We are a state forestry agency, and our crews on fire lines need radios, water and tools carried over ground that no vehicle can cross.
We invite designs for a six-rotor, first-person-view (FPV) load-carrying drone with 13 inch propellers.

1. Quantity: 300 a year. Price aim: $2,600 each, without battery packs.
2. It carries 9 kg. Our carriers bolt to four M4 points, 132 mm apart across the aircraft and 52 mm along it. The load hangs up to 130 mm below that face and is 100 mm wide.
3. Fully laden, with freshly charged packs, full thrust is at least 1.7 times the weight for 2 seconds.
4. It hovers fully laden for 6 minutes and lands with a fifth of its charge left.
5. It takes two packs from our stock, in parallel: 29.6 V (eight cells), 8 Ah, 60 x 150 mm base, 3.25 kg the pair, with XT90 plugs and 25 mm straps. They are changed without tools.
6. Without packs and load it weighs at most 5 kg.
7. With its propellers on and its packs off, it stands on a truck shelf 1,150 mm square and 300 mm high.
8. Fully laden, it survives a level drop of 80 mm onto hard ground.
9. It flies at 18 m/s fully laden.
10. The pilot's camera, a standard 28 mm unit, is set by hand between level and 25 degrees upward. Our ground stations use 915 MHz for control and 5.8 GHz for video.
11. If the control signal is lost, it levels and comes down by itself.
12. It works in dry weather from 0 to 40 °C, in dust and ash.
13. A volunteer can exchange a damaged arm with its motor using hand tools, without soldering. Settings are changed over USB without opening the aircraft.
14. Bearings, power plugs and screws are standard types that we can put out to tender separately.

---

**What the load and the drop ask**

I budget 3.7 kg for the dry aircraft, but the pieces add up to about 4.25 kg, so I work with that. With 3.25 kg of packs and 9 kg of load it takes off at 16.5 kg, or 162 N. A thrust of 1.7 times the weight is 275 N, or 46 N a rotor. I design for 53 N each.

The drop is the harder case. Four rubber feet of about 85 N/mm each must absorb the fall: ½ × 340 × s² = 162 × (80 + s), so s is 9.2 mm without damping. If the rubber doesn't stiffen, the peak is 3.1 kN, some 190 m/s². The 0.35 kg of motor, propeller and mount at an arm's end then pulls down with about 70 N, more than the thrust pulls up.

**Six discs on one shelf**

A regular hexagon with 346 mm arms leaves only 16 mm between 330 mm discs. I lengthen the four corner arms to 379 mm and set them at 61.5 degrees. The gaps become 32 mm at nose and tail and 42 mm elsewhere, with no added width. The discs sweep 1,022 x 996 mm. Folding arms would pack smaller, but the shelf doesn't need it, and six hinges would add cost and play.

**Tubes held by two collars**

Each arm is a 30 mm aluminium tube with a 1 mm wall. A flat bar 30 mm wide would need to be 15.7 mm thick for the same vertical stiffness, with five times the metal, and would leave the motor leads exposed. At the outer collar's face a corner tube sees 70 N × 244.5 mm over a section modulus of 639 mm³, or 27 MPa. Full thrust bends it by 0.4 mm.

Carbon tubes of the same section would save about 150 g. The 5 kg limit doesn't demand that and the price aim speaks against it, so tubes and plates are aluminium.

Two slit collars, 31 mm apart, hold each tube between plates set 38 mm apart. A screw through the inner collar locates the tube, and a dowel clocks the motor mount at the other end. The plates are 1.9 mm 7075, because the drop bends the lower one hard between load posts and legs.

**53 N from each rotor**

Three blades carry 18 N each, where two would carry 27 N. Neighbouring propellers turn opposite ways, three of each hand. The blade root is the thickest part, since forward flight bends it once a turn. The propellers are moulded in carbon-filled nylon. In the cheaper glass-filled kind, about half as stiff, I estimate the blade's first mode at only 1.13 times full speed. The square of that is 1.28, of which the spin alone gives about 1. Twice the stiffness doubles the rest, so the mode rises to at best √1.56 = 1.25 times full speed.

The propeller sits directly on an outer-rotor motor of 380 rpm/V, which gives 0.025 N m per ampere. Full thrust takes 1.2 N m, or 48 A. A laden hover needs 27 N a rotor, so 1.2 × 27/53 = 0.61 N m, under the motor's steady 0.7 N m. The steel ring behind the magnets is 1.95 mm thick. With about 1.1 T in the air gap, half a magnet's flux puts 1.1 × 3.6 × 14 / (1.95 × 17.5) = 1.6 T in it, close to its useful limit.

Thrust passes from the nut through the shaft, an M3 screw with its washer and the lower of two 696 bearings into the motor base. A wave spring takes up the end play. The motor is open, because air through it is its cooling.

**Packs above, load below**

Packs underneath would take the carrier's place, so they lie on top, on ribbed rubber pads. A 3 mm polycarbonate cover carries them across a hatch in the upper plate. Its deck stands 5.5 mm over the highest plugs, and I estimate that it sinks about 3 mm in the drop.

The load's four posts end 164 mm over the floor. With the feet squashed, a 130 mm load still clears the ground by 25 mm. The legs lean outward by 12 degrees and leave 109 mm between their bolts at the top. Each foot can sink 11.4 mm before the skid's end caps touch.

**Current, heat and plugs**

Six motors at full thrust draw 6 × 48 = 288 A, but two XT90 sockets are rated for 180 A. The flight controller therefore allows more than 180 A for only 3 seconds. There is no fuse in the motors' path, since a blown one would drop the aircraft.

Each speed controller lies in line with its arm, on a heat sink whose fins pass through the lower plate. XT60I plugs feed the controllers. Three leads with an MR60 plug run inside each tube to the motor. The flight controller's plugs all have different numbers of ways, so its leads can't be swapped.

**Eyes and ears**

The camera hangs between two milled cheeks. Squeezed silicone dampers hold its tilt by friction, and arc slots limit it to 30 degrees. Both antennas stand on a boom behind the tail, the control dipole crosswise.

**Making three hundred a year**

Plates are laser cut, and tubes are sawn and drilled in a jig; neither needs a mould. Collars and mounts are milled, motor pieces turned. The boom's two nylon pieces are sintered from powder, because 300 of each don't repay moulds with side cores. Propellers, leg brackets and skid tees are injection moulded: 900 to 1,200 of each a year, in shapes that would be slow to mill. The cover is formed over one raised tool and routed. Pads and feet are pressed in simple two-plate moulds.

**Building it and taking an arm off**

Legs, controllers and boards go onto the lower plate first, then camera and boom. Each arm is built aside with its motor, slid into its collars, located, pinched and plugged in. The upper plate, cover, pads and propellers follow.

To exchange an arm, the volunteer lifts the cover, pulls one plug through the hatch, removes the locating screw, loosens two pinch bolts and slides the arm out. The upper plate stays on.

**Check against the brief**

- Quantity: met in principle, as every process suits 300 a year.
- Price: not costed; the parts list must be priced against $2,600 before release. Aluminium instead of carbon, fixed arms and sintered boom pieces serve it; the carbon-filled propellers work against it.
- Load and its room: met, with M4 posts 132 x 52 mm apart, and 109 mm between leg bolts and 164 mm of height for a load of 100 x 130 mm; flight with 9 kg is to be tested.
- Thrust: 318/162 = 1.96 times the weight, if the packs hold 32 V under load. To be tested with your packs. It falls as they discharge, and under the 180 A limit it is about 1.4.
- Hover: 16 Ah × 0.8 / 100 A = 7.7 minutes, with the current estimated. To be tested.
- Packs: missed. They are changed with straps and plugs only, but not yet safely, as the second socket is live once the first pack is in.
- Dry mass: met at about 4.25 kg of the 5 kg allowed, though 15% over my budget.
- Shelf: met, at 1,022 x 996 x 262 mm on 1,150 x 1,150 x 300 mm.
- Drop: not shown. The feet need 9.2 of their 11.4 mm, but that squashes the 14 mm of rubber under the skid by two thirds, where it stiffens and the peak can pass 3.1 kN. A foot's force over its travel must be measured; lower plate, legs, joints and cover are to be worked out from it and tested.
- Speed of 18 m/s: to be tested.
- Camera tilt: met, 0 to 30 degrees for the 25 asked. The front discs cross part of the picture; if your pilots can't fly by the rest, the camera must move forward.
- Radio bands: met, with a 915 MHz receiver and a 5.8 GHz transmitter. Descent without signal: to be tested.
- Heat, cold, dust and ash: to be tested. Bearings are shielded, but motors and boards are open, and there is no protection from rain. The boards need a coating against ash, which isn't specified yet.
- Arm exchange: met without soldering, but the cover has 16 screws. USB: met, through a window in the cover.
- Standard parts: met for bearings (696) and plugs (XT90, XT60I, MR60), but not for every screw. The M3 x 28 leg bolts and M3 x 35 stack bolts are uncommon lengths, and ISO 7380 and ISO 10511 start at M3, above the M2.5 sink bolts and nuts. M3 x 30 would fit the legs; the others need a stocked type.

Three weak spots remain. A corner arm's first mode lies near 90 Hz, which is 5,400 rpm, about the hover speed with a 3 kg load; bells and propellers are balanced for that reason. The shaking at that speed must be measured, and the tubes stiffened if it disturbs the flight controller. Even in carbon-filled nylon the blade's first mode lies at best 1.25 times above full speed's once a turn, so forward flight could still shake a blade until it breaks and the aircraft falls. The stress at the root must be worked out, the blade thickened if it is too high, and the propellers must be tested at full speed, warm and damp. And with one pack plugged in, the other socket's pins are live, and a tool across them could burn a hand. The power board needs a transistor switch in each pack's plus lead that only lets current out of the pack; its heat, and where the motors' braking current then goes, must be worked out.

The model that follows doesn't have these switches yet. It must not be released or flown by crews before they are made, and before both they and the propellers are tested.

design.py (build123d, millimetres) builds the pieces and their assembly, and ends with product, the parts list, where each made piece names the folder of its shop programs. Its other words: bodies: what moves as one, the first standing still; joins: how the copies of a body hold; joints: a tree, each at 0 in the pose drawn; holds_by: the pair that keeps a setting, or hand, or load; stops: copies that meet at the end of a range; cables: drawn only; order: each copy with the way it comes from, and how far; show: about six seconds of the product at work; in_place: wound, tied or threaded where it sits; carries: the load of its use; yearly: how many are made in a year; spec: the ratings, loads, sizes and flows of such a product; drives: what moves each axis; tools: tool points with their payload; balances: it walks, flies, swims or balances. Part 1 of 2:

FILE: design.py
"""13 inch hexacopter FPV drone. Nose toward -y, tail toward +y, rubber feet on the floor."""
import functools
import math

from build123d import *


# ---- Rotor layout
SIDE_REACH, CORNER_REACH, CORNER_ANGLE = 346, 379, 61.5  # kept near a regular hexagon
ARM_Z = 200  # height of the arms over the floor
# name, direction of the arm, turn seen from above (1 is anticlockwise), direction of the first blade
ROTORS = [
    ("front left", -CORNER_ANGLE, -1, 57),
    ("left", 0, 1, 1),
    ("rear left", CORNER_ANGLE, -1, 55),
    ("rear right", 180 - CORNER_ANGLE, 1, -1),
    ("right", 180, -1, 57),
    ("front right", 180 + CORNER_ANGLE, 1, 1),
]
ARM_ANGLES = [rotor[1] for rotor in ROTORS]

# ---- Drilled holes
CLEAR_M2, CLEAR_M25, CLEAR_M3, CLEAR_M4 = 2.2, 2.7, 3.2, 4.5

TUBE_D, TUBE_WALL = 30, 1
CLAMP_BORE = TUBE_D + 0.05
CLAMP_W, CLAMP_T, CLAMP_SLIT, CLAMP_SLIT_Z = 44, 7, 2, -8
CLAMP_TAP, CLAMP_DRILL, CLAMP_PINCH_REACH = 7.5, 9.5, 12  # depths of the M3 holes; the pinch bolt's goes so much further
CLAMP_BOLT, CLAMP_PITCH = 18.5, 31
CLAMP_EYE_D, CLAMP_EYE = 4, (12.5, 15.3)  # lightening holes
SIDE_ROOT, CORNER_ROOT = 91, 100  # from the centre to the inner clamp
TUBE_STUB = 6  # the tube runs on past the inner clamp
PIN_D, PIN_LONG, PIN_X, PIN_ANGLE = 3, 6, -46, 45  # the dowel that clocks a motor mount, from the motor and from straight down
PIN_SEAT_D, TUBE_HOLE_D = PIN_D - 0.02, 3.1  # the tube's two holes take this dowel and the screw at the root
BORE_LEAD_IN = 0.5
GROMMET_BORE, GROMMET_LIP, GROMMET_LONG = 25, 1.5, 4
RUBBER_GRIP = 0.25  # a side, on grommets and end caps

# ---- Plates
PLATE_T, PLATE_GAP = 1.9, 38
NOSE_Y, TAIL_Y = -162, 168
LOBE_EDGE, LOBE_HALF = 5.5, 23.5
WAIST = [(86.5, 84, 60), (97, 48, 30)]  # x, y, corner radius
PLATE_NOSE = [(21, NOSE_Y, 5), (26, -152, 10), (30, -136, 6)]
PLATE_TAIL = [(37, 134, 4), (37, 164.5, 5), (24, 164.5, 3), (21, TAIL_Y, 3)]
WAIST_POST, TAIL_POST = (87, 54), (31.5, 159)
ARM_WINDOW = (20, 22)  # between the clamps
LOWER_WINDOWS = [(0, 0, 20, 20), (0, -106, 30, 46), (0, 102, 22, 22)]  # x, y, width, length
UPPER_WINDOWS = [(0, -113, 30, 32), (0, 110, 30, 24)]
HATCH_REACH, HATCH_HALF = 79.5, 22  # a side of the hatch faces each arm; every plug and board is reached through it
WINDOW_R = 5
PAYLOAD_BOLTS, PAYLOAD_DROP = (66, 26), 15  # four M4 posts hold the user's carrier between the legs, 9 below the fins

# ---- Cover
COVER_T, HUMP_H = 3, 8  # the deck alone carries the packs across the hatch
COVER_NOSE = [(24, -155, 5), (26.5, -148, 10), PLATE_NOSE[-1]]
COVER_TAIL = [PLATE_TAIL[0], (36, 148, 12), (21, TAIL_Y, 5)]
HUMP_FOOT = [(25, -135, 12), (34, -113, 25), (57, -99, 20), (83, -80, 16), (83, 86, 18), (57, 102, 20), (37, 117, 18), (33, 158, 17)]
HUMP_DECK = [(14, -124, 9), (21, -100, 25), (40, -80, 30), (74, -70, 9), (74, 80, 9), (40, 88, 30), (29, 108, 20), (27, 150, 10)]
HUMP_LEVELS = [(-1, -0.08, 0.55), (5.3, 0.5, 0.35), (HUMP_H, 1, 0.2)]  # height, share of the way from foot to deck, share of the wall by which the outside is wider
RIDGE_ROWS = [(-96.5, 18, HUMP_H - 0.6, HUMP_H - 0.3), (-102, 18, HUMP_H - 0.6, HUMP_H + 3.2), (-122, 13, HUMP_H - 1.2, HUMP_H + 2.4), (-146, 1.5, -0.7, -0.3)]  # y, half width, eaves, crest
RIDGE_SPREAD = (0.6, 0.3)  # shares of the wall by which its outside is wider, and longer at the back
VENT_LONG, VENT_W, VENT_PITCH, VENT_FAN = 21, 3.5, 7, 7
STRAP_LONG, STRAP_W, STRAP_X, STRAP_Y = 30, 3.5, (9, 74.5), 31  # for 25 mm webbing
CROSS_SLOT_LONG, CROSS_SLOT_Y = 23, (92, -94)
USB_WINDOW, USB_Y = (13, 18), 7
BOLT_WELL_D = 6.6  # the cover lifts off over the heads of the clamp bolts
SCREW_SEAT_D = 6.6  # spot faces for the cover's own screws

# ---- Battery pads
PAD_W, PAD_LONG, PAD_T, PAD_R = 60, 140, 1.5, 5
PAD_X, PAD_Y = 42, 5
PAD_NOTCH_W, PAD_NOTCH_DEEP = 12, 22
RIB_COUNT, RIB_PITCH, RIB_LONG, RIB_W, RIB_H = 10, 9.6, 52, 6, 2.4
DECK_POST_Y, SPINE_POST_Y = 73, 85

# ---- Battery sockets, XT90
SOCKET_X, SOCKET_Y = 19, 138
SOCKET_LONG, SOCKET_W, SOCKET_PINS = 21, 11, 11
SOCKET_H, SOCKET_MOUTH, SOCKET_CUP, SOCKET_CUP_D = 21, 13, 9, 6
SOCKET_FLANGE, SOCKET_SCREWS, SOCKET_RISE = (35, 13, 3), 28, 30  # each is screwed on two posts, which take the push and pull of a pack's plug

# ---- Motor mount: origin on the arm's axis under the motor, x outward
MOUNT_MOUTH, TUBE_END, MOUNT_WALL = -58, -29, 2.5
MOUNT_HALF, MOUNT_ROUND, MOUNT_BORE = 17, 12, TUBE_D + 0.1
SEAT_Z, SEAT_T = 3, 4
MOUNT_PLAN = [(MOUNT_MOUTH, MOUNT_HALF, 0), (-49, MOUNT_HALF, 12), (-31, 27, 14), (26, 27, 6), (26, 14.5, 2.5), (37, 13.5, 4), (37, 4, 4)]
MOUNT_NOTCH = (29.5, 0, 2.5)
MOTOR_ROOM_R, HORN_X = 26.5, -14
EAR_HOLE, EAR_HOLE_D = (20.5, 21.5), 4
SEAT_BORE, SEAT_VENT_D, SEAT_VENT_R = 12, 10, 17
LUG_FROM, LUG_TO, LUG_W, LUG_H, SLIT_W, SLIT_TOP = -57, -35, 10, 7, 1, -3
PINCH_X, PINCH_Z = (-52, -40), -20.5
LEAD_HOLE_D, LEAD_HOLE_Z, LEAD_HOLE_DEEP, BUSH_BORE = 8.6, 6, 3.5, 6.6  # a rubber bush here holds the three leads clear of the bell

# ---- Motor 4214, 12 slots, 14 poles: z from the face that it stands on
BELL_D, MOTOR_PCD = 50.5, 30
BASE_RIM, BASE_T, BASE_FLAT_R, BASE_COLLAR_R = 2.5, 6, 19.5, 10.5
BASE_SPOKE, BASE_WINDOW_R, BASE_LEAD_SLOT = 9, (11.5, 23), 8
BEARING_D, BEARING_W, BEARING_Z, BEARING_STOP_D = 15, 5, (1, 21), 12.6  # 696 bearings
BALL_D, BALL_R = 2.8, 5.25
BEARING_SEAT_D, BASE_TOP = BEARING_D - 0.015, BEARING_Z[1] + BEARING_W  # N7, pressed in with retaining compound
STATOR_D, STATOR_BORE, STATOR_H, STATOR_Z, TEETH, TOOTH_W = 42, 18, 14, 10.5, 12, 3.6
STATOR_SEAT_D = STATOR_BORE - 0.04
COIL_R, COIL_W, COIL_HEAD = (12.4, 19.4), 6.2, 3
MAGNETS, MAGNET_ARC, AIR_GAP = 14, 18.5, 0.4
NOTCH_W, NOTCH_DEEP = 7.6, 2  # each magnet stands in a notch of the cap's rim
RING_BORE, RING_Z, RING_H = 46.6, 10, 17.5  # the ring's wall carries the flux from magnet to magnet
CAP_Z, CAP_SHOULDER = STATOR_Z + STATOR_H - NOTCH_DEEP, RING_Z + RING_H
CAP_SPIGOT_D, CAP_ROOM_D, CAP_UNDER, CAP_RIM, CAP_DISH, CAP_BEVEL = RING_BORE + 0.08, RING_BORE - 3, 29, 31.5, 33.5, 1.2
CAP_SPOKES, CAP_SPOKE_W, CAP_WINDOW_R = 6, 4, (12, 21)
PROP_Z, PROP_SEAT_D, CAP_BORE = 35, 20, 7
SHAFT_D, SHAFT_COLLAR_D, SHAFT_SEAT_D, SHAFT_FOOT, SHAFT_TOP, SHAFT_THREAD = 6, 8.5, CAP_BORE + 0.025, BEARING_Z[0], 58.5, 12.5
JOURNAL_D = SHAFT_D - 0.01  # slides in the bearings, so that the bell can be pulled off
SHAFT_SEAT_TOP, SHAFT_TAP_DEEP, SHAFT_DRILL_DEEP = PROP_Z - 0.5, 7.5, 10
RETAINER_T, LEAD_IN, CENTRE_DEEP = 0.8, 0.3, 1.8
# The lift goes from the washer straight into the lower bearing. A wave spring under the collar pushes the same way and takes up the stack's 0.3 of scatter.
SPRING_D, SPRING_BORE, SPRING_H, SPRING_FREE = 8.6, 6.3, 1.5, 2.5
SHAFT_COLLAR_Z = BASE_TOP + SPRING_H

# ---- Propeller 13 x 8 x 3: origin in the middle of the hub
PROP_R, PROP_PITCH, BLADES = 165, 203, 3
HUB_D, HUB_H, HUB_BORE, HUB_CORE_D, HUB_CORE_R, HUB_DRAFT = 20, 13, 6.03, 3, 6.4, 1
BLADE_EDGE, BLADE_DROP, BLADE_STEEPEST = 0.6, 5.8, 30
BLADE_BACK = 3.2  # the back's greatest camber; a thicker section bulges on the underside
# radius, width in plan, thickness; forward flight bends the root once a turn, so it is the thickest
BLADE_ROWS = [(7, 13.5, 8), (16, 15, 6.8), (26, 18.5, 5.3), (38, 24, 4.2), (52, 27.5, 3.5), (68, 28.5, 3.2), (85, 27.5, 3), (102, 25.5, 2.8),
              (118, 23, 2.6), (133, 20, 2.2), (146, 16.5, 1.8), (155, 13.5, 1.5), (161, 10.5, 1.3), (PROP_R, 5.5, 1.1)]

# ---- Boards and what carries them
ESC_AT, ESC_SPAN, ESC_W, ESC_CORNER, BOARD_T = 54, (-23, 28), 38, 6, 1.6
ESC_HEAD, ESC_CAN = (15, 23), (22, 16.8)  # its outer end is wider, for a bulk capacitor on each side of the motor's socket
ESC_SCREW, ESC_DC, ESC_PAD_LONG, ESC_SOCKET_X = (1, 15.5), (-18.5, 5), 7, 20.5
SINK_LONG, SINK_T, FINS, FIN_T, FIN_PITCH, FIN_H, SINK_WINDOW = 28, 2.5, 5, 1.2, 4, 8, (31, 19.5)
FET_X, ESC_RISE, GAP_PAD = 11.6, 2, (6.5, 35, 1.25)  # the transistors under the board, 1 high, squeeze the pad by a fifth
STACK = 30.5  # the standard flight stack
PDB_RISE, PDB_T, PDB_FLAT, PDB_TONGUE, PDB_NOSE, PDB_SOCKET_R, PDB_FC_PLUG_Y = 13, 2.4, 40, (15.5, 79), (10.5, -45.5), 33.5, -41
PDB_PLUS, PDB_MINUS, PACK_LEAD_D = (11.7, 44.5), (3, 65.5), 5.5  # the minus leads end first, in the middle; the plus leads pass outside them
TIE_Y, TIE_W, TIE_T, TIE_NOTCH = 74, 3.6, 1.1, 1  # a cable tie holds them to the tongue
FC_SIZE, FC_HOLE_D, FC_POST, FC_RUBBER = 37, 4, 6, 2
FC_PLUGS = {"power": (0, -15), "camera": (15, -4), "video": (4.7, 15), "radio": (-4.2, 15)}
VTX_Y, VTX_SIZE, VTX_H = 102, 36, 9
RX_Y, RX_SIZE, TAPE_T = 149, (22, 13, 4), 1

# ---- Keyed plugs: XT60I from the power board to each speed controller, MR60 from there to its motor
PLUG_PITCH, PLUG_W, PLUG_PIN_D, PLUG_CUP_D, PLUG_HOLE_D = 7.2, 8.2, 3.5, 4.2, 4.5
PLUG_TAIL, PLUG_BASE, PLUG_NOSE, PLUG_SHELL, PLUG_CUP = 3, 8, 7.5, 15, 4
SIGNAL_PIN, SIGNAL_PIN_D, SIGNAL_HOLE_D = (0, 2.6), 0.8, 1.1  # the XT60I's third contact carries the throttle
FEED_PINS, MOTOR_PINS = [(s * PLUG_PITCH / 2, 0) for s in (1, -1)], [(k * PLUG_PITCH, 0) for k in (-1, 0, 1)]

# ---- Camera
CAMERA_W, CAMERA_LONG, CAMERA_Y, CAMERA_TILT = 28, 34, -183, 30  # full-size FPV case, M2 side holes
LENS_D, LENS_LONG = 15, 4
LOCK_R, DAMPER_W, DAMPER_T, DAMPER_GAP = 9, 9, 1.5, 1.2
CHEEK_T, CHEEK_TIP, CHEEK_TIP_H = 2, 21, 24
CHEEK_BAR, CHEEK_BAR_H, CHEEK_BAR_T = (28.5, 47), 8, 8.5  # from the pivot
CHEEK_SCREWS, CHEEK_SCREW_Z = (33, 42.5), 5
CHEEK_WINDOW = (29, 24, 14)  # from the pivot, length, height
CHEEK_X = CAMERA_W / 2 + DAMPER_GAP + CHEEK_T

# ---- Antenna boom: y from the tail's edge
BOOM_Z, RAIL_X, RAIL_D, RAIL_FROM, RAIL_TO = 6, 15.5, 7, -6, 75
BOOM_FRONT, BOOM_BOLT_Y = -10, -5  # a screw from the front draws each rail against the floor of its bore
INSERT_D, INSERT_LONG, INSERT_DEEP = 4, 6, 7.5  # M3 heat-set inserts
RAIL_TAP_DEEP, RAIL_DRILL_DEEP, PRINT_PLAY = 7, 10, 0.3
BOOM_POST_W, BOOM_WALL, BOOM_SLEEVE_D, BOOM_SLEEVE_TO = 11, (4, 7), 10.5, 24
SMA_D, SMA_PITCH, SMA_LONG, SMA_NUT_T = 6.35, 0.706, 11, 2  # SMA, 1/4-36
HOLDER_T, HOLDER_SOCKET, DIPOLE_DROP, DIPOLE_D, DIPOLE_SPAN, DIPOLE_SLEEVE = 9, 2, 8, 3.6, (-47, 26), (-24, 27)
STEM_D, CAP_FROM, CAP_LONG, CAP_D, COAX_HOLE_D = 5, 87, 28, 23, 3.5
HOLDER_Y = RAIL_TO - HOLDER_SOCKET

# ---- Landing gear
LEG_TOP, LEG_LEAN, LEG_D, LEG_WALL = (68, 52), 12, 16, 1
SKID_LONG, SKID_WALL, SKID_CAP_WALL, SKID_CAP_LONG = 334, 1, 2.6, 12
BRACKET_SIZE, BRACKET_T, BRACKET_BOLTS, BRACKET_RIB = (28, 40), 4.5, (9, 15), 2.2
LEG_SOCKET_D, LEG_SOCKET_BORE, LEG_START, BRACKET_REACH, LEG_BOLT_AT = 21, LEG_D + 0.25, 3.5, 30, 19
TEE_LONG, TEE_REACH, LEG_STOP, SOCKET_DRAFT = 36, 32, 10, 0.6
FOOT_LONG, FOOT_DROP, FOOT_SOLE, FOOT_BORE = 25, 22, 14, LEG_D + 0.1  # under the skid
FOOT_Y = LEG_TOP[1] + (TEE_LONG + FOOT_LONG) / 2 + 1

# ---- Levels
FLOOR_Z, ROOF_Z = ARM_Z - PLATE_GAP / 2, ARM_Z + PLATE_GAP / 2
BELLY_Z, COVER_Z = FLOOR_Z - PLATE_T, ROOF_Z + PLATE_T
FLANGE_Z, DECK_Z = COVER_Z + COVER_T, COVER_Z + COVER_T + HUMP_H
SOCKET_Z = FLOOR_Z + SOCKET_RISE
ESC_Z = FLOOR_Z + SINK_T + ESC_RISE
PDB_Z = FLOOR_Z + PDB_RISE
FC_Z = PDB_Z + PDB_T + FC_POST + FC_RUBBER
SKID_Z = FOOT_DROP
LEG_SPAN = (BELLY_Z - SKID_Z) / math.cos(math.radians(LEG_LEAN))
LEG_LONG = round(LEG_SPAN - LEG_START - LEG_STOP)
SKID_X = LEG_TOP[0] + LEG_SPAN * math.sin(math.radians(LEG_LEAN))

UP = (Align.CENTER, Align.CENTER, Align.MIN)
DOWN = (Align.CENTER, Align.CENTER, Align.MAX)


# ---- Patterns
def polar(angle, out, across=0):
    a = math.radians(angle)
    return out * math.cos(a) - across * math.sin(a), out * math.sin(a) + across * math.cos(a)


def is_side(angle):
    return angle % 180 == 0


def reach(angle):
    return SIDE_REACH if is_side(angle) else CORNER_REACH


def root(angle):
    return SIDE_ROOT if is_side(angle) else CORNER_ROOT


def tube_length(angle):
    return reach(angle) + TUBE_END - root(angle) + TUBE_STUB


def both(x, y):
    return [(x, y), (-x, y)]


def corners(x, y, centre=(0, 0)):
    return [(centre[0] + i * x, centre[1] + j * y) for i, j in ((1, 1), (-1, 1), (-1, -1), (1, -1))]


def mirrored(half):
    """A whole outline from its half on +x."""
    return [*half, *((-x, y, r) for x, y, r in reversed(half))]


CLAMP_BOLTS = [polar(a, root(a) + x, s * CLAMP_BOLT) for a in ARM_ANGLES for x in (0, CLAMP_PITCH) for s in (1, -1)]
ARM_SCREWS = [polar(a, root(a)) for a in ARM_ANGLES]
BOOM_BOLTS = both(RAIL_X, TAIL_Y + BOOM_BOLT_Y)
WAIST_POSTS, TAIL_POSTS = corners(*WAIST_POST), both(*TAIL_POST)
CHEEK_HOLES = [p for y in CHEEK_SCREWS for p in both(CHEEK_X - CHEEK_SCREW_Z, CAMERA_Y + y)]
FLANGE_HOLES = BOOM_BOLTS + WAIST_POSTS + CHEEK_HOLES
FRAME_HOLES = CLAMP_BOLTS + BOOM_BOLTS + WAIST_POSTS + TAIL_POSTS + CHEEK_HOLES
DECK_POSTS = [*corners(PAD_X, DECK_POST_Y), (0, SPINE_POST_Y), (0, -SPINE_POST_Y)]
PAYLOAD_HOLES = corners(*PAYLOAD_BOLTS)
STACK_POSTS = corners(STACK / 2, STACK / 2)
VTX_HOLES = corners(STACK / 2, STACK / 2, (0, VTX_Y))
LEGS = corners(*LEG_TOP)
LEG_HOLES = [p for leg in LEGS for p in corners(*BRACKET_BOLTS, leg)]
ESC_HOLES = [polar(a, ESC_AT + ESC_SCREW[0], s * ESC_SCREW[1]) for a in ARM_ANGLES for s in (1, -1)]
SOCKETS = [Pos(s * SOCKET_X, 0) * Rot(0, 0, 90 - 90 * s) for s in (1, -1)]
SOCKET_POSTS = [p for s in (1, -1) for p in both(SOCKET_X + s * SOCKET_SCREWS / 2, SOCKET_Y)]
MOTOR_HOLES = [polar(45 + 90 * k, MOTOR_PCD / 2) for k in range(4)]
SEAT_VENTS = [polar(90 * k, SEAT_VENT_R) for k in (0, 1, 3)]
EAR_HOLES = [(EAR_HOLE[0], s * EAR_HOLE[1]) for s in (1, -1)]
STRAP_SLOTS = [p for x in STRAP_X for p in corners(x, STRAP_Y, (0, PAD_Y))]


# ---- Outlines
def rounded(points):
    """A face from corners (x, y, radius)."""
    with BuildSketch(mode=Mode.PRIVATE) as sketch:
        Polygon(*[p[:2] for p in points], align=None)
        for x, y, r in points:
            if r:
                fillet(sketch.vertices().sort_by_distance((x, y, 0))[0], r)
    return sketch.sketch.face()


def body_outline(nose, tail):
    edge = CORNER_ROOT + CLAMP_PITCH + LOBE_EDGE
    rear = [(SIDE_ROOT + CLAMP_PITCH + LOBE_EDGE, LOBE_HALF, 8), *reversed(WAIST),
            (*polar(CORNER_ANGLE, edge, -LOBE_HALF), 5), (*polar(CORNER_ANGLE, edge, LOBE_HALF), 10)]
    return rounded(mirrored([*nose, *((x, -y, r) for x, y, r in reversed(rear)), *rear, *tail]))


def vent_slots(angle):
    """Three slots over an arm's root that draw together outward."""
    with BuildSketch(mode=Mode.PRIVATE) as sketch:
        for k in (-1, 0, 1):
            with Locations(polar(angle, root(angle) + CLAMP_PITCH / 2, k * VENT_PITCH)):
                SlotOverall(VENT_LONG, VENT_W, rotation=angle - k * VENT_FAN)
    return sketch.sketch


def keyed(long, wide, play=0.0):
    """An XT connector's section; its bevelled end, the minus pole, lies toward -x."""
    x, y, bevel, r = long / 2 + play, wide / 2 + play, wide / 4, wide / 8
    return rounded([(x, -y, r), (x, y, r), (bevel - x, y, r), (-x, y - bevel, r), (-x, bevel - y, r), (bevel - x, -y, r)])


def socket_outline(play=0.0):
    return keyed(SOCKET_LONG, SOCKET_W, play)


def plug_outline(pins, play=0.0):
    return keyed((len(pins) - 1) * PLUG_PITCH + PLUG_W, PLUG_W, play)


def socket_windows():
    return [Pos(0, SOCKET_Y) * place * socket_outline(0.4) for place in SOCKETS]


def hatch():
    return rounded([(*polar(a, HATCH_REACH, s * HATCH_HALF), 2 * WINDOW_R) for a in ARM_ANGLES for s in (-1, 1)])


def plate_windows(table):
    with BuildSketch(mode=Mode.PRIVATE) as sketch:
        for x, y, width, length in table:
            with Locations((x, y)):
                RectangleRounded(width, length, WINDOW_R)
        for a in ARM_ANGLES:
            with Locations(polar(a, root(a) + CLAMP_PITCH / 2)):
                RectangleRounded(*ARM_WINDOW, WINDOW_R, rotation=a)
    return sketch.sketch


def sink_window(angle):
    with BuildSketch(mode=Mode.PRIVATE) as sketch:
        with Locations(polar(angle, ESC_AT + ESC_SCREW[0])):
            RectangleRounded(*SINK_WINDOW, 2, rotation=angle)
    return sketch.sketch.face()


def spoke_window(radii, spokes, spoke_w, corner):
    """The opening between two spokes, about +x."""
    with BuildSketch(mode=Mode.PRIVATE) as sketch:
        Circle(radii[1])
        Circle(radii[0], mode=Mode.SUBTRACT)
        with PolarLocations(0, spokes, start_angle=180 / spokes):
            Rectangle(radii[1] + 1, spoke_w, align=(Align.MIN, Align.CENTER), mode=Mode.SUBTRACT)
        fillet(sketch.faces().sort_by(Axis.X)[-1].vertices(), corner)
    return sketch.faces().sort_by(Axis.X)[-1]


def turned(profile):
    """The section of a turned piece from points (radius, z)."""
    with BuildSketch(Plane.XZ, mode=Mode.PRIVATE) as sketch:
        Polygon(*profile, align=None)
    return sketch.sketch


def drill(points, d):
    with Locations(*points):
        Hole(d / 2)


# ---- Body
def make_lower_plate():
    with BuildPart() as part:
        extrude(body_outline(PLATE_NOSE, PLATE_TAIL), PLATE_T, dir=(0, 0, 1))
        extrude(plate_windows(LOWER_WINDOWS), PLATE_T, mode=Mode.SUBTRACT)
        extrude([sink_window(a) for a in ARM_ANGLES], PLATE_T, mode=Mode.SUBTRACT)
        drill(FRAME_HOLES + ARM_SCREWS + STACK_POSTS + VTX_HOLES + SOCKET_POSTS + LEG_HOLES, CLEAR_M3)
        drill(ESC_HOLES, CLEAR_M25)
        drill(PAYLOAD_HOLES, CLEAR_M4)
    return part.part


def make_upper_plate():
    with BuildPart() as part:
        extrude(body_outline(PLATE_NOSE, PLATE_TAIL), PLATE_T, dir=(0, 0, 1))
        extrude(plate_windows(UPPER_WINDOWS), PLATE_T, mode=Mode.SUBTRACT)
        extrude([hatch(), *socket_windows()], PLATE_T, dir=(0, 0, 1), mode=Mode.SUBTRACT)
        drill(FRAME_HOLES + DECK_POSTS, CLEAR_M3)
    return part.part


@functools.cache
def hump(wall=0):
    """The room under the battery deck and under the spines to nose and tail."""
    sections = []
    for z, share, spread in HUMP_LEVELS:
        half = [tuple(a + (b - a) * share for a, b in zip(foot, deck)) for foot, deck in zip(HUMP_FOOT, HUMP_DECK)]
        outline = rounded(mirrored(half)).outer_wire()
        sections.append(Pos(0, 0, z) * (outline.offset_2d(spread * wall) if wall else outline))
    return Solid.make_loft(sections)


def ridge(wall=0):
    """The room under the two facets that meet along the nose."""
    sections, (spread, back) = [], (share * wall for share in RIDGE_SPREAD)
    for k, (y, half, eaves, crest) in enumerate(RIDGE_ROWS):
        y += back if k < 2 else 0
        side = [(half + spread + 2, y, -1), (half + spread, y, eaves)]
        sections.append(Wire.make_polygon([*side, (0, y, crest), *((-x, y, z) for x, y, z in reversed(side))]))
    return Solid.make_loft(sections, ruled=True)


def cover_slots():
    with BuildSketch(mode=Mode.PRIVATE) as sketch:
        with Locations(*STRAP_SLOTS):
            SlotOverall(STRAP_LONG, STRAP_W, rotation=90)
        with Locations(*[(0, y) for y in CROSS_SLOT_Y]):
            SlotOverall(CROSS_SLOT_LONG, STRAP_W)
        with Locations((0, USB_Y)):
            RectangleRounded(*USB_WINDOW, 2)
    return sketch.sketch


def make_cover():
    outline, through = body_outline(COVER_NOSE, COVER_TAIL), dict(amount=2 * HUMP_H, dir=(0, 0, 1), mode=Mode.SUBTRACT)
    with BuildPart() as part:
        extrude(outline, COVER_T, dir=(0, 0, 1))
        add(Pos(0, 0, COVER_T) * hump(COVER_T))
        add(Pos(0, 0, COVER_T) * ridge(COVER_T))
        extrude(outline, 2 * HUMP_H, dir=(0, 0, 1), mode=Mode.INTERSECT)
        add(hump(), mode=Mode.SUBTRACT)
        add(ridge(), mode=Mode.SUBTRACT)
        extrude([slot for a in ARM_ANGLES for slot in vent_slots(a).faces()], **through)
        extrude(cover_slots(), **through)
        extrude(socket_windows(), **through)
        drill(FLANGE_HOLES + DECK_POSTS, CLEAR_M3)
        with Locations(*at(FLANGE_HOLES, COVER_T)):
            Cylinder(SCREW_SEAT_D / 2, HUMP_H, align=UP, mode=Mode.SUBTRACT)
        drill(CLAMP_BOLTS, BOLT_WELL_D)
    return part.part


def make_battery_pad():
    with BuildPart() as part:
        with BuildSketch() as plan:
            RectangleRounded(PAD_W, PAD_LONG, PAD_R)
            with Locations((0, PAD_LONG / 2), (0, -PAD_LONG / 2)):
                RectangleRounded(PAD_NOTCH_W, 2 * PAD_NOTCH_DEEP, 2, mode=Mode.SUBTRACT)
        extrude(amount=PAD_T)
        with BuildSketch(Plane.XY.offset(PAD_T)):
            with GridLocations(0, RIB_PITCH, 1, RIB_COUNT):
                SlotOverall(RIB_LONG, RIB_W)
        extrude(amount=RIB_H, taper=20)
        fillet(part.edges().group_by(Axis.Z)[-1], 1.5)
    return part.part


# ---- Arms
def clamp_outline():
    return rounded([(x, y, 1) for x, y in corners(CLAMP_W / 2, PLATE_GAP / 2)])


# The clamp's blind M3 holes: x, the face that they enter (1 is the top), and how much deeper than usual they go
CLAMP_HOLES = [(CLAMP_BOLT, 1, 0), (-CLAMP_BOLT, 1, 0), (-CLAMP_BOLT, -1, 0), (CLAMP_BOLT, -1, CLAMP_PINCH_REACH)]
CLAMP_JAW = PLATE_GAP / 2 + CLAMP_SLIT_Z


def make_root_clamp():
    """A slit collar between the plates; the tube comes in down z, and y is up. The pinch bolt takes 0.8 N m."""
    with BuildPart() as part:
        extrude(clamp_outline(), CLAMP_T / 2, both=True)
        drill([(0, 0)], CLAMP_BORE)
        chamfer(part.edges(Select.LAST).filter_by(GeomType.CIRCLE).sort_by(Axis.Z)[-1], BORE_LEAD_IN)
        drill(corners(*CLAMP_EYE), CLAMP_EYE_D)
        with Locations((0, CLAMP_SLIT_Z)):
            Box(CLAMP_W, CLAMP_SLIT, CLAMP_T, align=(Align.MIN, Align.CENTER, Align.CENTER), mode=Mode.SUBTRACT)
        for x, face, further in CLAMP_HOLES:
            with Locations(Plane((x, face * PLATE_GAP / 2, 0), z_dir=(0, face, 0))):
                Hole(3 / 2, CLAMP_TAP + further)  # M3
                Hole(2.5 / 2, CLAMP_DRILL + further)
        with Locations(Plane.XZ.offset(PLATE_GAP / 2)):
            Hole(3 / 2, PLATE_GAP / 2)  # M3, for the screw that locates the tube
            with Locations((CLAMP_BOLT, 0)):
                Hole(CLEAR_M3 / 2, CLAMP_JAW)
    return part.part


def make_tube(d, wall, length):
    with BuildPart() as part:
        with BuildSketch():
            Circle(d / 2)
            Circle(d / 2 - wall, mode=Mode.SUBTRACT)
        extrude(amount=length)
    return part.part


def tube_holes(angle):
    """Along the tube, and round it from +x, which is down."""
    return [(TUBE_STUB, 0), (tube_length(angle) + PIN_X - TUBE_END, -PIN_ANGLE)]


def make_arm(angle):
    """With its motor, a corner arm gives 130 N/mm: 0.4 at full thrust, and a first mode near 90 Hz."""
    with BuildPart() as part:
        add(make_tube(TUBE_D, TUBE_WALL, tube_length(angle)))
        with Locations(*[Rot(0, 0, turn) * Pos(TUBE_D / 2, 0, z) * Rot(0, 90, 0) for z, turn in tube_holes(angle)]):
            Hole(TUBE_HOLE_D / 2, 2 * TUBE_WALL)
    return part.part


def make_side_arm():
    return make_arm(0)


def make_corner_arm():
    return make_arm(CORNER_ANGLE)


def mount_outline():
    return rounded([*((x, -y, r) for x, y, r in MOUNT_PLAN), MOUNT_NOTCH, *reversed(MOUNT_PLAN)])


def motor_room():
    """What is cut away over the motor's seat."""
    with BuildSketch(mode=Mode.PRIVATE) as sketch:
        Circle(MOTOR_ROOM_R)
        with Locations((HORN_X, 0)):
            Rectangle(60, 70, align=(Align.MIN, Align.CENTER))
    return sketch.sketch.face()


# The dowel stands in the collar's lower corner, where the wall is thickest; z points out of it
MOUNT_PIN = Pos(PIN_X, 0, 0) * Rot(180 - PIN_ANGLE, 0, 0) * Pos(0, 0, (MOUNT_HALF - MOUNT_ROUND) * math.sqrt(2) + MOUNT_ROUND)


def make_motor_mount():
    under = SEAT_Z - SEAT_T
    with BuildPart() as part:
        # flared head with its ears
        extrude(Pos(0, 0, under) * mount_outline(), MOUNT_HALF - under, dir=(0, 0, 1))
        split(bisect_by=Plane.YZ.offset(HORN_X), keep=Keep.BOTTOM)
        fillet([e for e in part.edges().group_by(Axis.Z)[-1] if abs(e.center().Y) > 1], MOUNT_ROUND)
        extrude(Pos(0, 0, under) * mount_outline(), SEAT_T, dir=(0, 0, 1))
        extrude(Pos(0, 0, SEAT_Z) * motor_room(), MOUNT_HALF, dir=(0, 0, 1), mode=Mode.SUBTRACT)
        # lower half of the collar, and the lug that pinches it
        with BuildSketch(Plane.YZ.offset(MOUNT_MOUTH)):
            add(rounded([(MOUNT_HALF, under, 0), (-MOUNT_HALF, under, 0), (-MOUNT_HALF, -MOUNT_HALF, MOUNT_ROUND), (MOUNT_HALF, -MOUNT_HALF, MOUNT_ROUND)]))
        extrude(amount=TUBE_END + MOUNT_WALL - MOUNT_MOUTH, dir=(1, 0, 0))
        with BuildSketch(Plane.XY.offset(-MOUNT_HALF)):
            with Locations(((LUG_FROM + LUG_TO) / 2, 0)):
                RectangleRounded(LUG_TO - LUG_FROM, LUG_W, 1)
        extrude(amount=-LUG_H)
        # tube socket and the way for the leads
        with Locations(Plane.YZ.offset(MOUNT_MOUTH)):
            Cylinder(MOUNT_BORE / 2, TUBE_END - MOUNT_MOUTH, align=UP, mode=Mode.SUBTRACT)
            Cone(MOUNT_BORE / 2 + BORE_LEAD_IN, MOUNT_BORE / 2, BORE_LEAD_IN, align=UP, mode=Mode.SUBTRACT)
        with Locations(Plane.YZ.offset(TUBE_END) * Pos(0, LEAD_HOLE_Z)):
            Cylinder(LEAD_HOLE_D / 2, LEAD_HOLE_DEEP, align=UP, mode=Mode.SUBTRACT)
        with Locations(MOUNT_PIN):
            Hole(PIN_SEAT_D / 2, PIN_LONG)
        with Locations((MOUNT_MOUTH, 0, SLIT_TOP)):
            Box(-MOUNT_MOUTH, SLIT_W, 2 * MOUNT_HALF, align=(Align.MIN, Align.CENTER, Align.MAX), mode=Mode.SUBTRACT)
        with Locations(*[Plane.XZ * Pos(x, PINCH_Z) for x in PINCH_X]):
            Cylinder(3 / 2, LUG_W, align=UP, mode=Mode.SUBTRACT)  # M3
            Cylinder(CLEAR_M3 / 2, LUG_W, align=DOWN, mode=Mode.SUBTRACT)
        drill(MOTOR_HOLES, CLEAR_M4)
        drill([(0, 0)], SEAT_BORE)
        drill(SEAT_VENTS, SEAT_VENT_D)
        drill(EAR_HOLES, EAR_HOLE_D)
    return part.part


# ---- Motor
BASE_OUTSIDE = [(STATOR_SEAT_D / 2 - LEAD_IN, BASE_TOP), (STATOR_SEAT_D / 2, BASE_TOP - LEAD_IN), (STATOR_SEAT_D / 2, STATOR_Z), (BASE_COLLAR_R, STATOR_Z),
                (BASE_COLLAR_R, BASE_T), (BASE_FLAT_R, BASE_T), (BELL_D / 2, BASE_RIM), (BELL_D / 2, 0)]
BASE_UPPER_SEAT = [(BEARING_SEAT_D / 2 + LEAD_IN, BASE_TOP), (BEARING_SEAT_D / 2, BASE_TOP - LEAD_IN), (BEARING_SEAT_D / 2, BEARING_Z[1]), (BEARING_STOP_D / 2, BEARING_Z[1])]
BASE_LOWER_SEAT = [(BEARING_SEAT_D / 2 + LEAD_IN, 0), (BEARING_SEAT_D / 2, LEAD_IN), (BEARING_SEAT_D / 2, BEARING_Z[0] + BEARING_W), (BEARING_STOP_D / 2, BEARING_Z[0] + BEARING_W)]
CAP_TOP = [(PROP_SEAT_D / 2, PROP_Z), (PROP_SEAT_D / 2, CAP_DISH), (BELL_D / 2 - CAP_BEVEL, CAP_RIM), (BELL_D / 2, CAP_RIM - CAP_BEVEL)]
CAP_SPIGOT = [(CAP_SPIGOT_D / 2 - LEAD_IN, CAP_Z), (CAP_SPIGOT_D / 2, CAP_Z + 2 * LEAD_IN), (CAP_SPIGOT_D / 2, CAP_SHOULDER), (BELL_D / 2, CAP_SHOULDER)]
CAP_ROOM = [(CAP_ROOM_D / 2, CAP_Z), (CAP_ROOM_D / 2, CAP_UNDER), (CAP_BORE / 2 + LEAD_IN, CAP_UNDER), (CAP_BORE / 2, CAP_UNDER + LEAD_IN), (CAP_BORE / 2, PROP_Z)]
RING_INSIDE = [(RING_BORE / 2 + LEAD_IN, RING_H), (RING_BORE / 2, RING_H - LEAD_IN), (RING_BORE / 2, 0)]
SHAFT_JOURNAL = [(JOURNAL_D / 2 - LEAD_IN, SHAFT_FOOT), (JOURNAL_D / 2, SHAFT_FOOT + LEAD_IN), (JOURNAL_D / 2, SHAFT_COLLAR_Z), (SHAFT_COLLAR_D / 2, SHAFT_COLLAR_Z)]
SHAFT_NOSE = [(SHAFT_D / 2 - 0.7, SHAFT_TOP), (SHAFT_D / 2, SHAFT_TOP - 0.7), (SHAFT_D / 2, SHAFT_SEAT_TOP), (SHAFT_SEAT_D / 2 - LEAD_IN, SHAFT_SEAT_TOP),
              (SHAFT_SEAT_D / 2, SHAFT_SEAT_TOP - 2 * LEAD_IN), (SHAFT_SEAT_D / 2, CAP_UNDER), (SHAFT_COLLAR_D / 2, CAP_UNDER)]


def base_window():
    return spoke_window(BASE_WINDOW_R, 4, BASE_SPOKE, 2.5)


def cap_window():
    return spoke_window(CAP_WINDOW_R, CAP_SPOKES, CAP_SPOKE_W, 2.5)


def make_motor_base():
    with BuildPart() as part:
        revolve(turned([*BASE_OUTSIDE, *BASE_LOWER_SEAT, *reversed(BASE_UPPER_SEAT)]), Axis.Z)
        with BuildSketch():
            with PolarLocations(0, 4):
                add(base_window())
            with Locations((-BASE_WINDOW_R[1], 0)):  # the leads leave here, toward the tube
                Rectangle(BASE_LEAD_SLOT, BASE_LEAD_SLOT)
        extrude(amount=BASE_T, mode=Mode.SUBTRACT)
        drill(MOTOR_HOLES, 4)  # M4 on the 30 mm circle of 42 mm motors
    return part.part


def make_bell_cap():
    """The finished bell is balanced to 0.5 g mm with putty in the corner of this cap."""
    with BuildPart() as part:
        revolve(turned([*CAP_TOP, *reversed(CAP_SPIGOT), *CAP_ROOM]), Axis.Z)
        with BuildSketch(Plane.XY.offset(CAP_UNDER)):
            with PolarLocations(0, CAP_SPOKES):
                add(cap_window())
        extrude(amount=PROP_Z - CAP_UNDER, mode=Mode.SUBTRACT)
        with BuildSketch(Plane.XY.offset(CAP_Z)):
            with PolarLocations(CAP_ROOM_D / 2, MAGNETS):
                Rectangle(4, NOTCH_W)
        extrude(amount=NOTCH_DEEP, mode=Mode.SUBTRACT)
    return part.part


def make_flux_ring():
    with BuildPart() as part:
        revolve(turned([*RING_INSIDE, (BELL_D / 2, 0), (BELL_D / 2, RING_H)]), Axis.Z)
    return part.part


def make_motor_shaft():
    with BuildPart() as part:
        revolve(turned([(0, SHAFT_FOOT), *SHAFT_JOURNAL, *reversed(SHAFT_NOSE), (0, SHAFT_TOP)]), Axis.Z)
        with Locations((0, 0, SHAFT_FOOT)):
            Cylinder(3 / 2, SHAFT_TAP_DEEP, align=UP, mode=Mode.SUBTRACT)  # M3
            Cylinder(2.5 / 2, SHAFT_DRILL_DEEP, align=UP, mode=Mode.SUBTRACT)
        with Locations((0, 0, SHAFT_TOP)):  # centre hole
            Cone(0, CENTRE_DEEP * math.tan(math.radians(30)), CENTRE_DEEP, align=DOWN, mode=Mode.SUBTRACT)
    return part.part


def make_stator_core():
    with BuildPart() as part:
        with BuildSketch():
            Circle(STATOR_D / 2)
            Circle(COIL_R[1] + 0.4, mode=Mode.SUBTRACT)
            with PolarLocations(STATOR_D / 2, TEETH, start_angle=180 / TEETH):
                Rectangle(4, 2, mode=Mode.SUBTRACT)
            with PolarLocations(0, TEETH):
                Rectangle(COIL_R[1] + 0.8, TOOTH_W, align=(Align.MIN, Align.CENTER))
            Circle(COIL_R[0] - 0.4)
            Circle(STATOR_BORE / 2, mode=Mode.SUBTRACT)
        extrude(amount=STATOR_H)
    return part.part


def make_winding():
    with BuildPart() as coil:
        with BuildSketch(Plane.YZ.offset(COIL_R[0])):
            with Locations((0, STATOR_H / 2)):
                SlotOverall(STATOR_H + 2 * COIL_HEAD, COIL_W, rotation=90)
                Rectangle(TOOTH_W, STATOR_H, mode=Mode.SUBTRACT)
        extrude(amount=COIL_R[1] - COIL_R[0])
    with BuildPart() as part:
        with BuildSketch(Plane.XY.offset(-2)):  # the links from coil to coil
            Circle(COIL_R[0] + 2.5)
            Circle(COIL_R[0] + 1, mode=Mode.SUBTRACT)
        extrude(amount=1.2)
        with PolarLocations(0, TEETH):
            add(coil.part)
    return part.part


def make_magnet():
    with BuildPart() as part:
        inner, outer = STATOR_D / 2 + AIR_GAP, RING_BORE / 2 - 0.02
        revolve(turned([(inner, 0), (outer, 0), (outer, STATOR_H), (inner, STATOR_H)]), Axis.Z, MAGNET_ARC)
    return part.part


# ---- Propeller
def blade_rise(radius, width):
    """How far the leading edge stands over the blade's axis; the pitch is washed out toward the hub."""
    slope = min(PROP_PITCH / (2 * math.pi * radius), math.tan(math.radians(BLADE_STEEPEST)))
    return min(slope * width / 2, BLADE_DROP)


def blade_section(radius, width, thickness):
    """An aerofoil, thickest a third behind its leading edge, which lies at +y."""
    rise, camber = blade_rise(radius, width), thickness - BLADE_EDGE
    form = [(0, 0), (0.1, 0.66), (0.33, 1), (0.66, 0.66), (1, 0)]  # share of the chord, share of the thickness
    above = min(0.85 * camber, BLADE_BACK)
    back, face = ([Vector(radius, width * (0.5 - s), rise * (1 - 2 * s) + way * (BLADE_EDGE / 2 + part * t)) for s, t in form] for way, part in ((1, above), (-1, camber - above)))
    steps = [s for s, _ in form]
    return Wire([Edge.make_spline(back, parameters=steps), Edge.make_line(back[-1], face[-1]), Edge.make_spline(face, parameters=steps), Edge.make_line(face[0], back[0])])


def propeller_blank(turn):
    """As moulded, without its bore."""
    blade = Solid.make_loft([blade_section(*row) for row in BLADE_ROWS])
    if turn < 0:
        blade = blade.mirror(Plane.XZ)
    with BuildPart() as part:
        with BuildSketch():
            Circle(HUB_D / 2)
        extrude(amount=HUB_H / 2, both=True, taper=HUB_DRAFT)
        with PolarLocations(0, BLADES):
            add(blade)
        drill([polar(20 + 40 * k, HUB_CORE_R) for k in range(9)], HUB_CORE_D)
    return part.part


def make_propeller(turn):
    """Reamed to the shaft, then balanced to 1 g mm by sanding the heavy blade."""
    with BuildPart() as part:
        add(propeller_blank(turn))
        drill([(0, 0)], HUB_BORE)
    return part.part


def make_propeller_ccw():
    return make_propeller(1)


def make_propeller_cw():
    return make_propeller(-1)


# ---- Boards
def esc_outline():
    (inner, outer), (shoulder, wide), y = ESC_SPAN, ESC_HEAD, ESC_W / 2
    half = [(outer, wide, 5.5), (shoulder + 2, wide, 3), (shoulder - 2, y, 2), (inner + ESC_CORNER, y, 1), (inner, y - ESC_CORNER, 1)]
    return rounded([*half, *((x, -y, r) for x, y, r in reversed(half))])


def pdb_outline():
    """Six sides that face the arms, a nose for the flight controller's plug, and a tongue for the battery leads."""
    a = math.radians(CORNER_ANGLE)
    on_flat = lambda x: (PDB_FLAT - x * math.cos(a)) / math.sin(a)
    x, y = PDB_TONGUE
    nose = [(*PDB_NOSE, 2), (PDB_NOSE[0], -on_flat(PDB_NOSE[0]), 2)]
    notch = [(x, TIE_Y - TIE_W, 1), (x - TIE_NOTCH, TIE_Y - 2.3, 1), (x - TIE_NOTCH, TIE_Y + 2.3, 1), (x, TIE_Y + TIE_W, 1)]
    return rounded(mirrored([*nose, (PDB_FLAT, -on_flat(PDB_FLAT), 4), (PDB_FLAT, on_flat(PDB_FLAT), 4), (x, on_flat(x), 2), *notch, (x, y, 1)]))


def fc_outline():
    return rounded([(x, y, 2) for x, y in corners(FC_SIZE / 2, FC_SIZE / 2)])


def contacts(pins, angle, out):
    """Where a socket's pins meet its board: it stands across the arm, its plus pole to the left."""
    return [polar(angle, out - y, x) for x, y in pins]


ESC_MOUNTS = [(ESC_SCREW[0], s * ESC_SCREW[1]) for s in (1, -1)]


def make_speed_controller():
    with BuildPart() as part:
        extrude(esc_outline(), BOARD_T, dir=(0, 0, 1))
        drill(ESC_MOUNTS, CLEAR_M25)
        drill(contacts(MOTOR_PINS, 0, ESC_SOCKET_X), PLUG_HOLE_D)
    return part.part


def make_power_board():
    with BuildPart() as part:
        extrude(pdb_outline(), PDB_T, dir=(0, 0, 1))
        drill(STACK_POSTS, CLEAR_M3)
        drill([p for a in ARM_ANGLES for p in contacts(FEED_PINS, a, PDB_SOCKET_R)], PLUG_HOLE_D)
        drill([p for a in ARM_ANGLES for p in contacts([SIGNAL_PIN], a, PDB_SOCKET_R)], SIGNAL_HOLE_D)
    return part.part


def make_flight_controller():
    with BuildPart() as part:
        extrude(fc_outline(), BOARD_T, dir=(0, 0, 1))
        drill(STACK_POSTS, FC_HOLE_D)
    return part.part


def sink_section():
    """Corners of the extruded section, across and up."""
    fins = [(k - (FINS - 1) / 2) * FIN_PITCH for k in range(FINS)]
    comb = [p for y in fins for p in ((y - FIN_T / 2, 0), (y - FIN_T / 2, -FIN_H), (y + FIN_T / 2, -FIN_H), (y + FIN_T / 2, 0))]
    return [(-ESC_W / 2, 0), *comb, (ESC_W / 2, 0), (ESC_W / 2, SINK_T), (-ESC_W / 2, SINK_T)]

def make_heat_sink():
    with BuildPart() as part:
        with BuildSketch(Plane.YZ):
            Polygon(*sink_section(), align=None)
        extrude(amount=SINK_LONG / 2, both=True)
        drill([(0, s * ESC_SCREW[1]) for s in (1, -1)], CLEAR_M25)
    return part.part


def make_socket():
    with BuildPart() as part:
        with BuildSketch():
            RectangleRounded(*SOCKET_FLANGE[:2], 3)
        extrude(amount=SOCKET_FLANGE[2])
        drill(both(SOCKET_SCREWS / 2, 0), CLEAR_M3)
        extrude(socket_outline(), SOCKET_H, dir=(0, 0, 1))
        extrude(Pos(0, 0, SOCKET_H) * socket_outline(-1), SOCKET_MOUTH, dir=(0, 0, -1), mode=Mode.SUBTRACT)
        with Locations(*both(SOCKET_PINS / 2, 0)):
            Cylinder(4.5 / 2, SOCKET_H - 1, align=UP)
            Cylinder(SOCKET_CUP_D / 2, SOCKET_CUP, align=DOWN)
    return part.part


def make_board_socket(pins, signal=()):
    """The female half, which is the live one; it stands on its board."""
    top = PLUG_BASE + PLUG_NOSE
    with BuildPart() as part:
        extrude(plug_outline(pins), PLUG_BASE, dir=(0, 0, 1))
        extrude(plug_outline(pins, -1), top, dir=(0, 0, 1))
        chamfer(part.edges().group_by(Axis.Z)[-1], 0.4)
        with Locations(*pins):
            Cylinder(PLUG_CUP_D / 2, PLUG_TAIL, align=DOWN)
            with Locations((0, 0, top)):
                Hole(PLUG_PIN_D / 2 - 0.02, PLUG_NOSE)  # the plug's slit pins spring into these
        for place in signal:
            with Locations(place):
                Cylinder(SIGNAL_PIN_D / 2, PLUG_TAIL, align=DOWN)
    return part.part


def make_plug(pins, signal=()):
    """The male half, from its mouth up to its solder cups; the signal contact is left out inside."""
    with BuildPart() as part:
        extrude(plug_outline(pins), PLUG_SHELL, dir=(0, 0, 1))
        extrude(plug_outline(pins, -0.9), PLUG_NOSE + 0.3, dir=(0, 0, 1), mode=Mode.SUBTRACT)
        with Locations(*[(x, y, 0.5) for x, y in pins]):
            Cylinder(PLUG_PIN_D / 2, PLUG_NOSE, align=UP)
        for (x, y), d in [*((p, PLUG_CUP_D) for p in pins), *((p, SIGNAL_PIN_D) for p in signal)]:
            with Locations((x, y, PLUG_SHELL)):
                Cylinder(d / 2, PLUG_CUP, align=UP)
    return part.part


def make_cable_tie():
    """Drawn tight round the power board's tongue and the four battery leads."""
    x, top = PDB_TONGUE[0] - TIE_NOTCH, PDB_T + PACK_LEAD_D
    with BuildPart() as part:
        with BuildSketch(Plane.XZ):
            add(rounded(mirrored([(x + TIE_T, -TIE_T, TIE_T), (x + TIE_T, top + TIE_T, PACK_LEAD_D / 2 + TIE_T)])))
            add(rounded(mirrored([(x, 0, 0), (x, top, PACK_LEAD_D / 2)])), mode=Mode.SUBTRACT)
        extrude(amount=TIE_W / 2, both=True)
        with Locations((0, 0, top)):
            Box(6.5, 6, 4.5, align=UP)
    return part.part


def make_video_transmitter():
    with BuildPart() as part:
        with BuildSketch():
            RectangleRounded(VTX_SIZE, VTX_SIZE, 2.5)
        extrude(amount=VTX_H)
        with Locations((0, -4, VTX_H)):
            with GridLocations(3.5, 0, 7, 1):
                Box(2, VTX_SIZE - 8, 3, align=DOWN, mode=Mode.SUBTRACT)
        drill(STACK_POSTS, 3)
    return part.part


def make_block(x, y, z):
    with BuildPart() as part:
        with BuildSketch():
            RectangleRounded(x, y, 1.5)
        extrude(amount=z)
    return part.part


# ---- Camera: x of a cheek runs back from the pivot, z toward the camera
def cheek_outline():
    h = PLATE_GAP / 2
    half = [(CHEEK_BAR[1], h, 1), (CHEEK_TIP - 6, h, 10), (-CHEEK_TIP, CHEEK_TIP_H / 2, 6)]
    return rounded([*half, *((x, -y, r) for x, y, r in reversed(half))])


def cheek_openings():
    """The arc that limits the tilt, and the window."""
    with BuildSketch(mode=Mode.PRIVATE) as sketch:
        SlotArc(Edge.make_circle(LOCK_R, start_angle=-CAMERA_TILT / 2, end_angle=CAMERA_TILT / 2), CLEAR_M2)
        with Locations((CHEEK_WINDOW[0], 0)):
            RectangleRounded(*CHEEK_WINDOW[1:], 4)
    return sketch.faces().sort_by(Axis.X)


def make_camera_cheek():
    with BuildPart() as part:
        extrude(cheek_outline(), CHEEK_BAR_T, dir=(0, 0, 1))
        with BuildSketch(Plane.XY.offset(CHEEK_T)):  # leaves two bars for the plates' screws
            Rectangle(2 * CHEEK_BAR[0], PLATE_GAP)
            Rectangle(2 * CHEEK_BAR[1], PLATE_GAP - 2 * CHEEK_BAR_H)
        extrude(amount=CHEEK_BAR_T, mode=Mode.SUBTRACT)
        extrude(cheek_openings(), CHEEK_T, dir=(0, 0, 1), mode=Mode.SUBTRACT)
        drill([(0, 0)], CLEAR_M2)
        drill([Plane.XZ * Pos(x, CHEEK_SCREW_Z) for x in CHEEK_SCREWS], 3)  # M3
    return part.part


def damper_outline():
    with BuildSketch(mode=Mode.PRIVATE) as sketch:
        with Locations((LOCK_R / 2, 0)):
            SlotCenterToCenter(LOCK_R, DAMPER_W)
        with Locations((0, 0), (LOCK_R, 0)):
            Circle(CLEAR_M2 / 2, mode=Mode.SUBTRACT)
    return sketch.sketch.face()


def make_camera_damper():
    with BuildPart() as part:
        extrude(damper_outline(), DAMPER_T)
    return part.part


CAMERA_SCREWS = [(0, 0), polar(CAMERA_TILT / 2, LOCK_R)]  # y, z from the pivot


def make_camera():
    with BuildPart() as part:
        Box(CAMERA_W, CAMERA_LONG, CAMERA_W)
        fillet(part.edges(), 1.5)
        with Locations(Plane.XZ.offset(CAMERA_LONG / 2)):
            Cylinder(LENS_D / 2 + 1, 1, align=UP)
        with Locations(*[Pos(s * CAMERA_W / 2, y, z) * Rot(0, 90 * s, 0) for s in (1, -1) for y, z in CAMERA_SCREWS]):
            Cylinder(1, 4, align=DOWN, mode=Mode.SUBTRACT)
    return part.part


def make_lens():
    with BuildPart() as part:
        Cylinder(LENS_D / 2, LENS_LONG - 1, align=UP)
        chamfer(part.edges().sort_by(Axis.Z)[-1], 0.6)
        with Locations((0, 0, LENS_LONG - 1)):
            Cone(3, LENS_D / 2 - 2, 1, align=DOWN, mode=Mode.SUBTRACT)
    return part.part


# ---- Antenna boom
def make_boom_base():
    rails = both(RAIL_X, BOOM_Z)
    with BuildPart() as part:
        with BuildSketch(Plane.XY.offset(-PLATE_GAP / 2)):  # two posts and the wall between them
            with Locations(*both(RAIL_X, (BOOM_FRONT + BOOM_WALL[1]) / 2)):
                RectangleRounded(BOOM_POST_W, BOOM_WALL[1] - BOOM_FRONT, 2)
            with Locations((0, sum(BOOM_WALL) / 2)):
                Rectangle(2 * RAIL_X, BOOM_WALL[1] - BOOM_WALL[0])
        extrude(amount=PLATE_GAP)
        with BuildSketch(Plane.XZ.offset(-BOOM_WALL[0])):  # sleeves for the rails, and the tray between them
            with Locations(*rails):
                Circle(BOOM_SLEEVE_D / 2)
            with Locations(*both(RAIL_X, BOOM_Z - 6)):
                Rectangle(2.5, 12)
            with Locations((0, BOOM_Z - 12)):
                Rectangle(2 * RAIL_X + 2.5, 2)
        extrude(amount=BOOM_WALL[0] - BOOM_SLEEVE_TO)
        with Locations(*[Plane((x, BOOM_SLEEVE_TO, z), z_dir=(0, 1, 0)) for x, z in rails]):
            CounterBoreHole((CLEAR_M3 + PRINT_PLAY) / 2, (RAIL_D + PRINT_PLAY) / 2, BOOM_SLEEVE_TO - RAIL_FROM)
        drill([Plane.XZ * Pos(0, BOOM_Z)], SMA_D + PRINT_PLAY)
        drill([Plane.XZ * Pos(0, BOOM_Z - DIPOLE_DROP)], COAX_HOLE_D)
        with Locations(*[Pos(x, y, s * PLATE_GAP / 2) for x, y in both(RAIL_X, BOOM_BOLT_Y) for s in (1, -1)]):
            Cylinder(INSERT_D / 2, 2 * INSERT_DEEP, mode=Mode.SUBTRACT)
    return part.part


def make_boom_rail():
    length = RAIL_TO - RAIL_FROM
    with BuildPart() as part:
        Cylinder(RAIL_D / 2, length, align=UP)
        chamfer(part.edges().filter_by(GeomType.CIRCLE), 0.5)
        with Locations(Pos(0, 0, length), Rot(180, 0, 0)):
            Hole(3 / 2, RAIL_TAP_DEEP)  # M3
            Hole(2.5 / 2, RAIL_DRILL_DEEP)
    return part.part


def make_antenna_holder():
    with BuildPart() as part:
        with BuildSketch(Plane.XZ):
            SlotCenterToCenter(2 * RAIL_X, BOOM_SLEEVE_D)
            Rectangle(2 * RAIL_X, DIPOLE_DROP, align=(Align.CENTER, Align.MAX))
            with Locations((0, BOOM_SLEEVE_D / 2)):  # the video antenna's stem lies in this fork
                SlotCenterToCenter(BOOM_SLEEVE_D, STEM_D + PRINT_PLAY, rotation=90, mode=Mode.SUBTRACT)
        extrude(amount=-HOLDER_T)
        with Locations(Plane.YZ.offset(DIPOLE_SLEEVE[0]) * Pos(HOLDER_T / 2, -DIPOLE_DROP)):
            Cylinder(DIPOLE_D / 2 + 1.7, DIPOLE_SLEEVE[1] - DIPOLE_SLEEVE[0], align=UP)
        with BuildSketch(Plane.YZ):  # a groove, open aft: the dipole is drawn in by its lead
            with Locations((HOLDER_T, -DIPOLE_DROP)):
                SlotCenterToCenter(HOLDER_T, DIPOLE_D + PRINT_PLAY)
        extrude(amount=DIPOLE_SLEEVE[1], both=True, mode=Mode.SUBTRACT)
        with Locations(Plane.XZ * Pos(0, -DIPOLE_DROP)):
            Cylinder(COAX_HOLE_D / 2, HOLDER_T / 2, align=DOWN, mode=Mode.SUBTRACT)
        with Locations(*[Plane.XZ * Pos(p) for p in both(RAIL_X, 0)]):
            CounterBoreHole((CLEAR_M3 + PRINT_PLAY) / 2, (RAIL_D + PRINT_PLAY) / 2, HOLDER_SOCKET)
    return part.part


def make_sma_jack():
    with BuildPart() as part:
        Cylinder(SMA_D / 2, SMA_LONG, align=UP)
        with BuildSketch():
            RegularPolygon(4, 6, major_radius=False)
        extrude(amount=-2)
        Cylinder(2, 8, align=DOWN)
    return part.part


def make_video_antenna():
    """From the mouth of its SMA plug along z."""
    start = CAP_FROM - ANTENNA_Y
    with BuildPart() as part:
        with Locations((0, 0, start)):
            Cylinder(CAP_D / 2, CAP_LONG, align=UP)
        fillet(part.edges().filter_by(GeomType.CIRCLE), 8)
        Cylinder(STEM_D / 2, start + 1, align=UP)
        Cylinder(3.5, 16, align=UP)
        with BuildSketch():
            RegularPolygon(4, 6, major_radius=False)
        extrude(amount=8)
        Cylinder(SMA_D / 2, BOOM_WALL[0] + SMA_LONG - ANTENNA_Y, align=UP, mode=Mode.SUBTRACT)
    return part.part


ANTENNA_Y = BOOM_WALL[1] + SMA_NUT_T + 1


def make_dipole():
    with BuildPart() as part:
        Cylinder(DIPOLE_D / 2, DIPOLE_SPAN[1] - DIPOLE_SPAN[0], align=UP)
        fillet(part.edges().filter_by(GeomType.CIRCLE), 1.2)
    return part.part


# ---- Landing gear
def drafted(d, length, outward=1):
    """A cone along z that is d across at z = 0 and widens, or narrows, by the mould's draft."""
    return Solid.make_cone(d / 2, d / 2 + outward * length * math.tan(math.radians(SOCKET_DRAFT)), length)


def socket_core(length):
    """The bore for a tube, from its floor to its mouth, with a lead-in."""
    mouth = LEG_SOCKET_BORE / 2 + length * math.tan(math.radians(SOCKET_DRAFT))
    with BuildPart(mode=Mode.PRIVATE) as core:
        revolve(turned([(0, 0), (LEG_SOCKET_BORE / 2, 0), (mouth, length - 0.6), (mouth + 0.6, length), (0, length)]), Axis.Z)
    return core.part


BRACKET_FLANGE = Rot(0, LEG_LEAN, 0)  # the lower plate's underside, seen from the leg
LEG_BOLT_SEAT = LEG_SOCKET_D / 2 + (BRACKET_REACH - LEG_BOLT_AT + 3) * math.tan(math.radians(SOCKET_DRAFT))
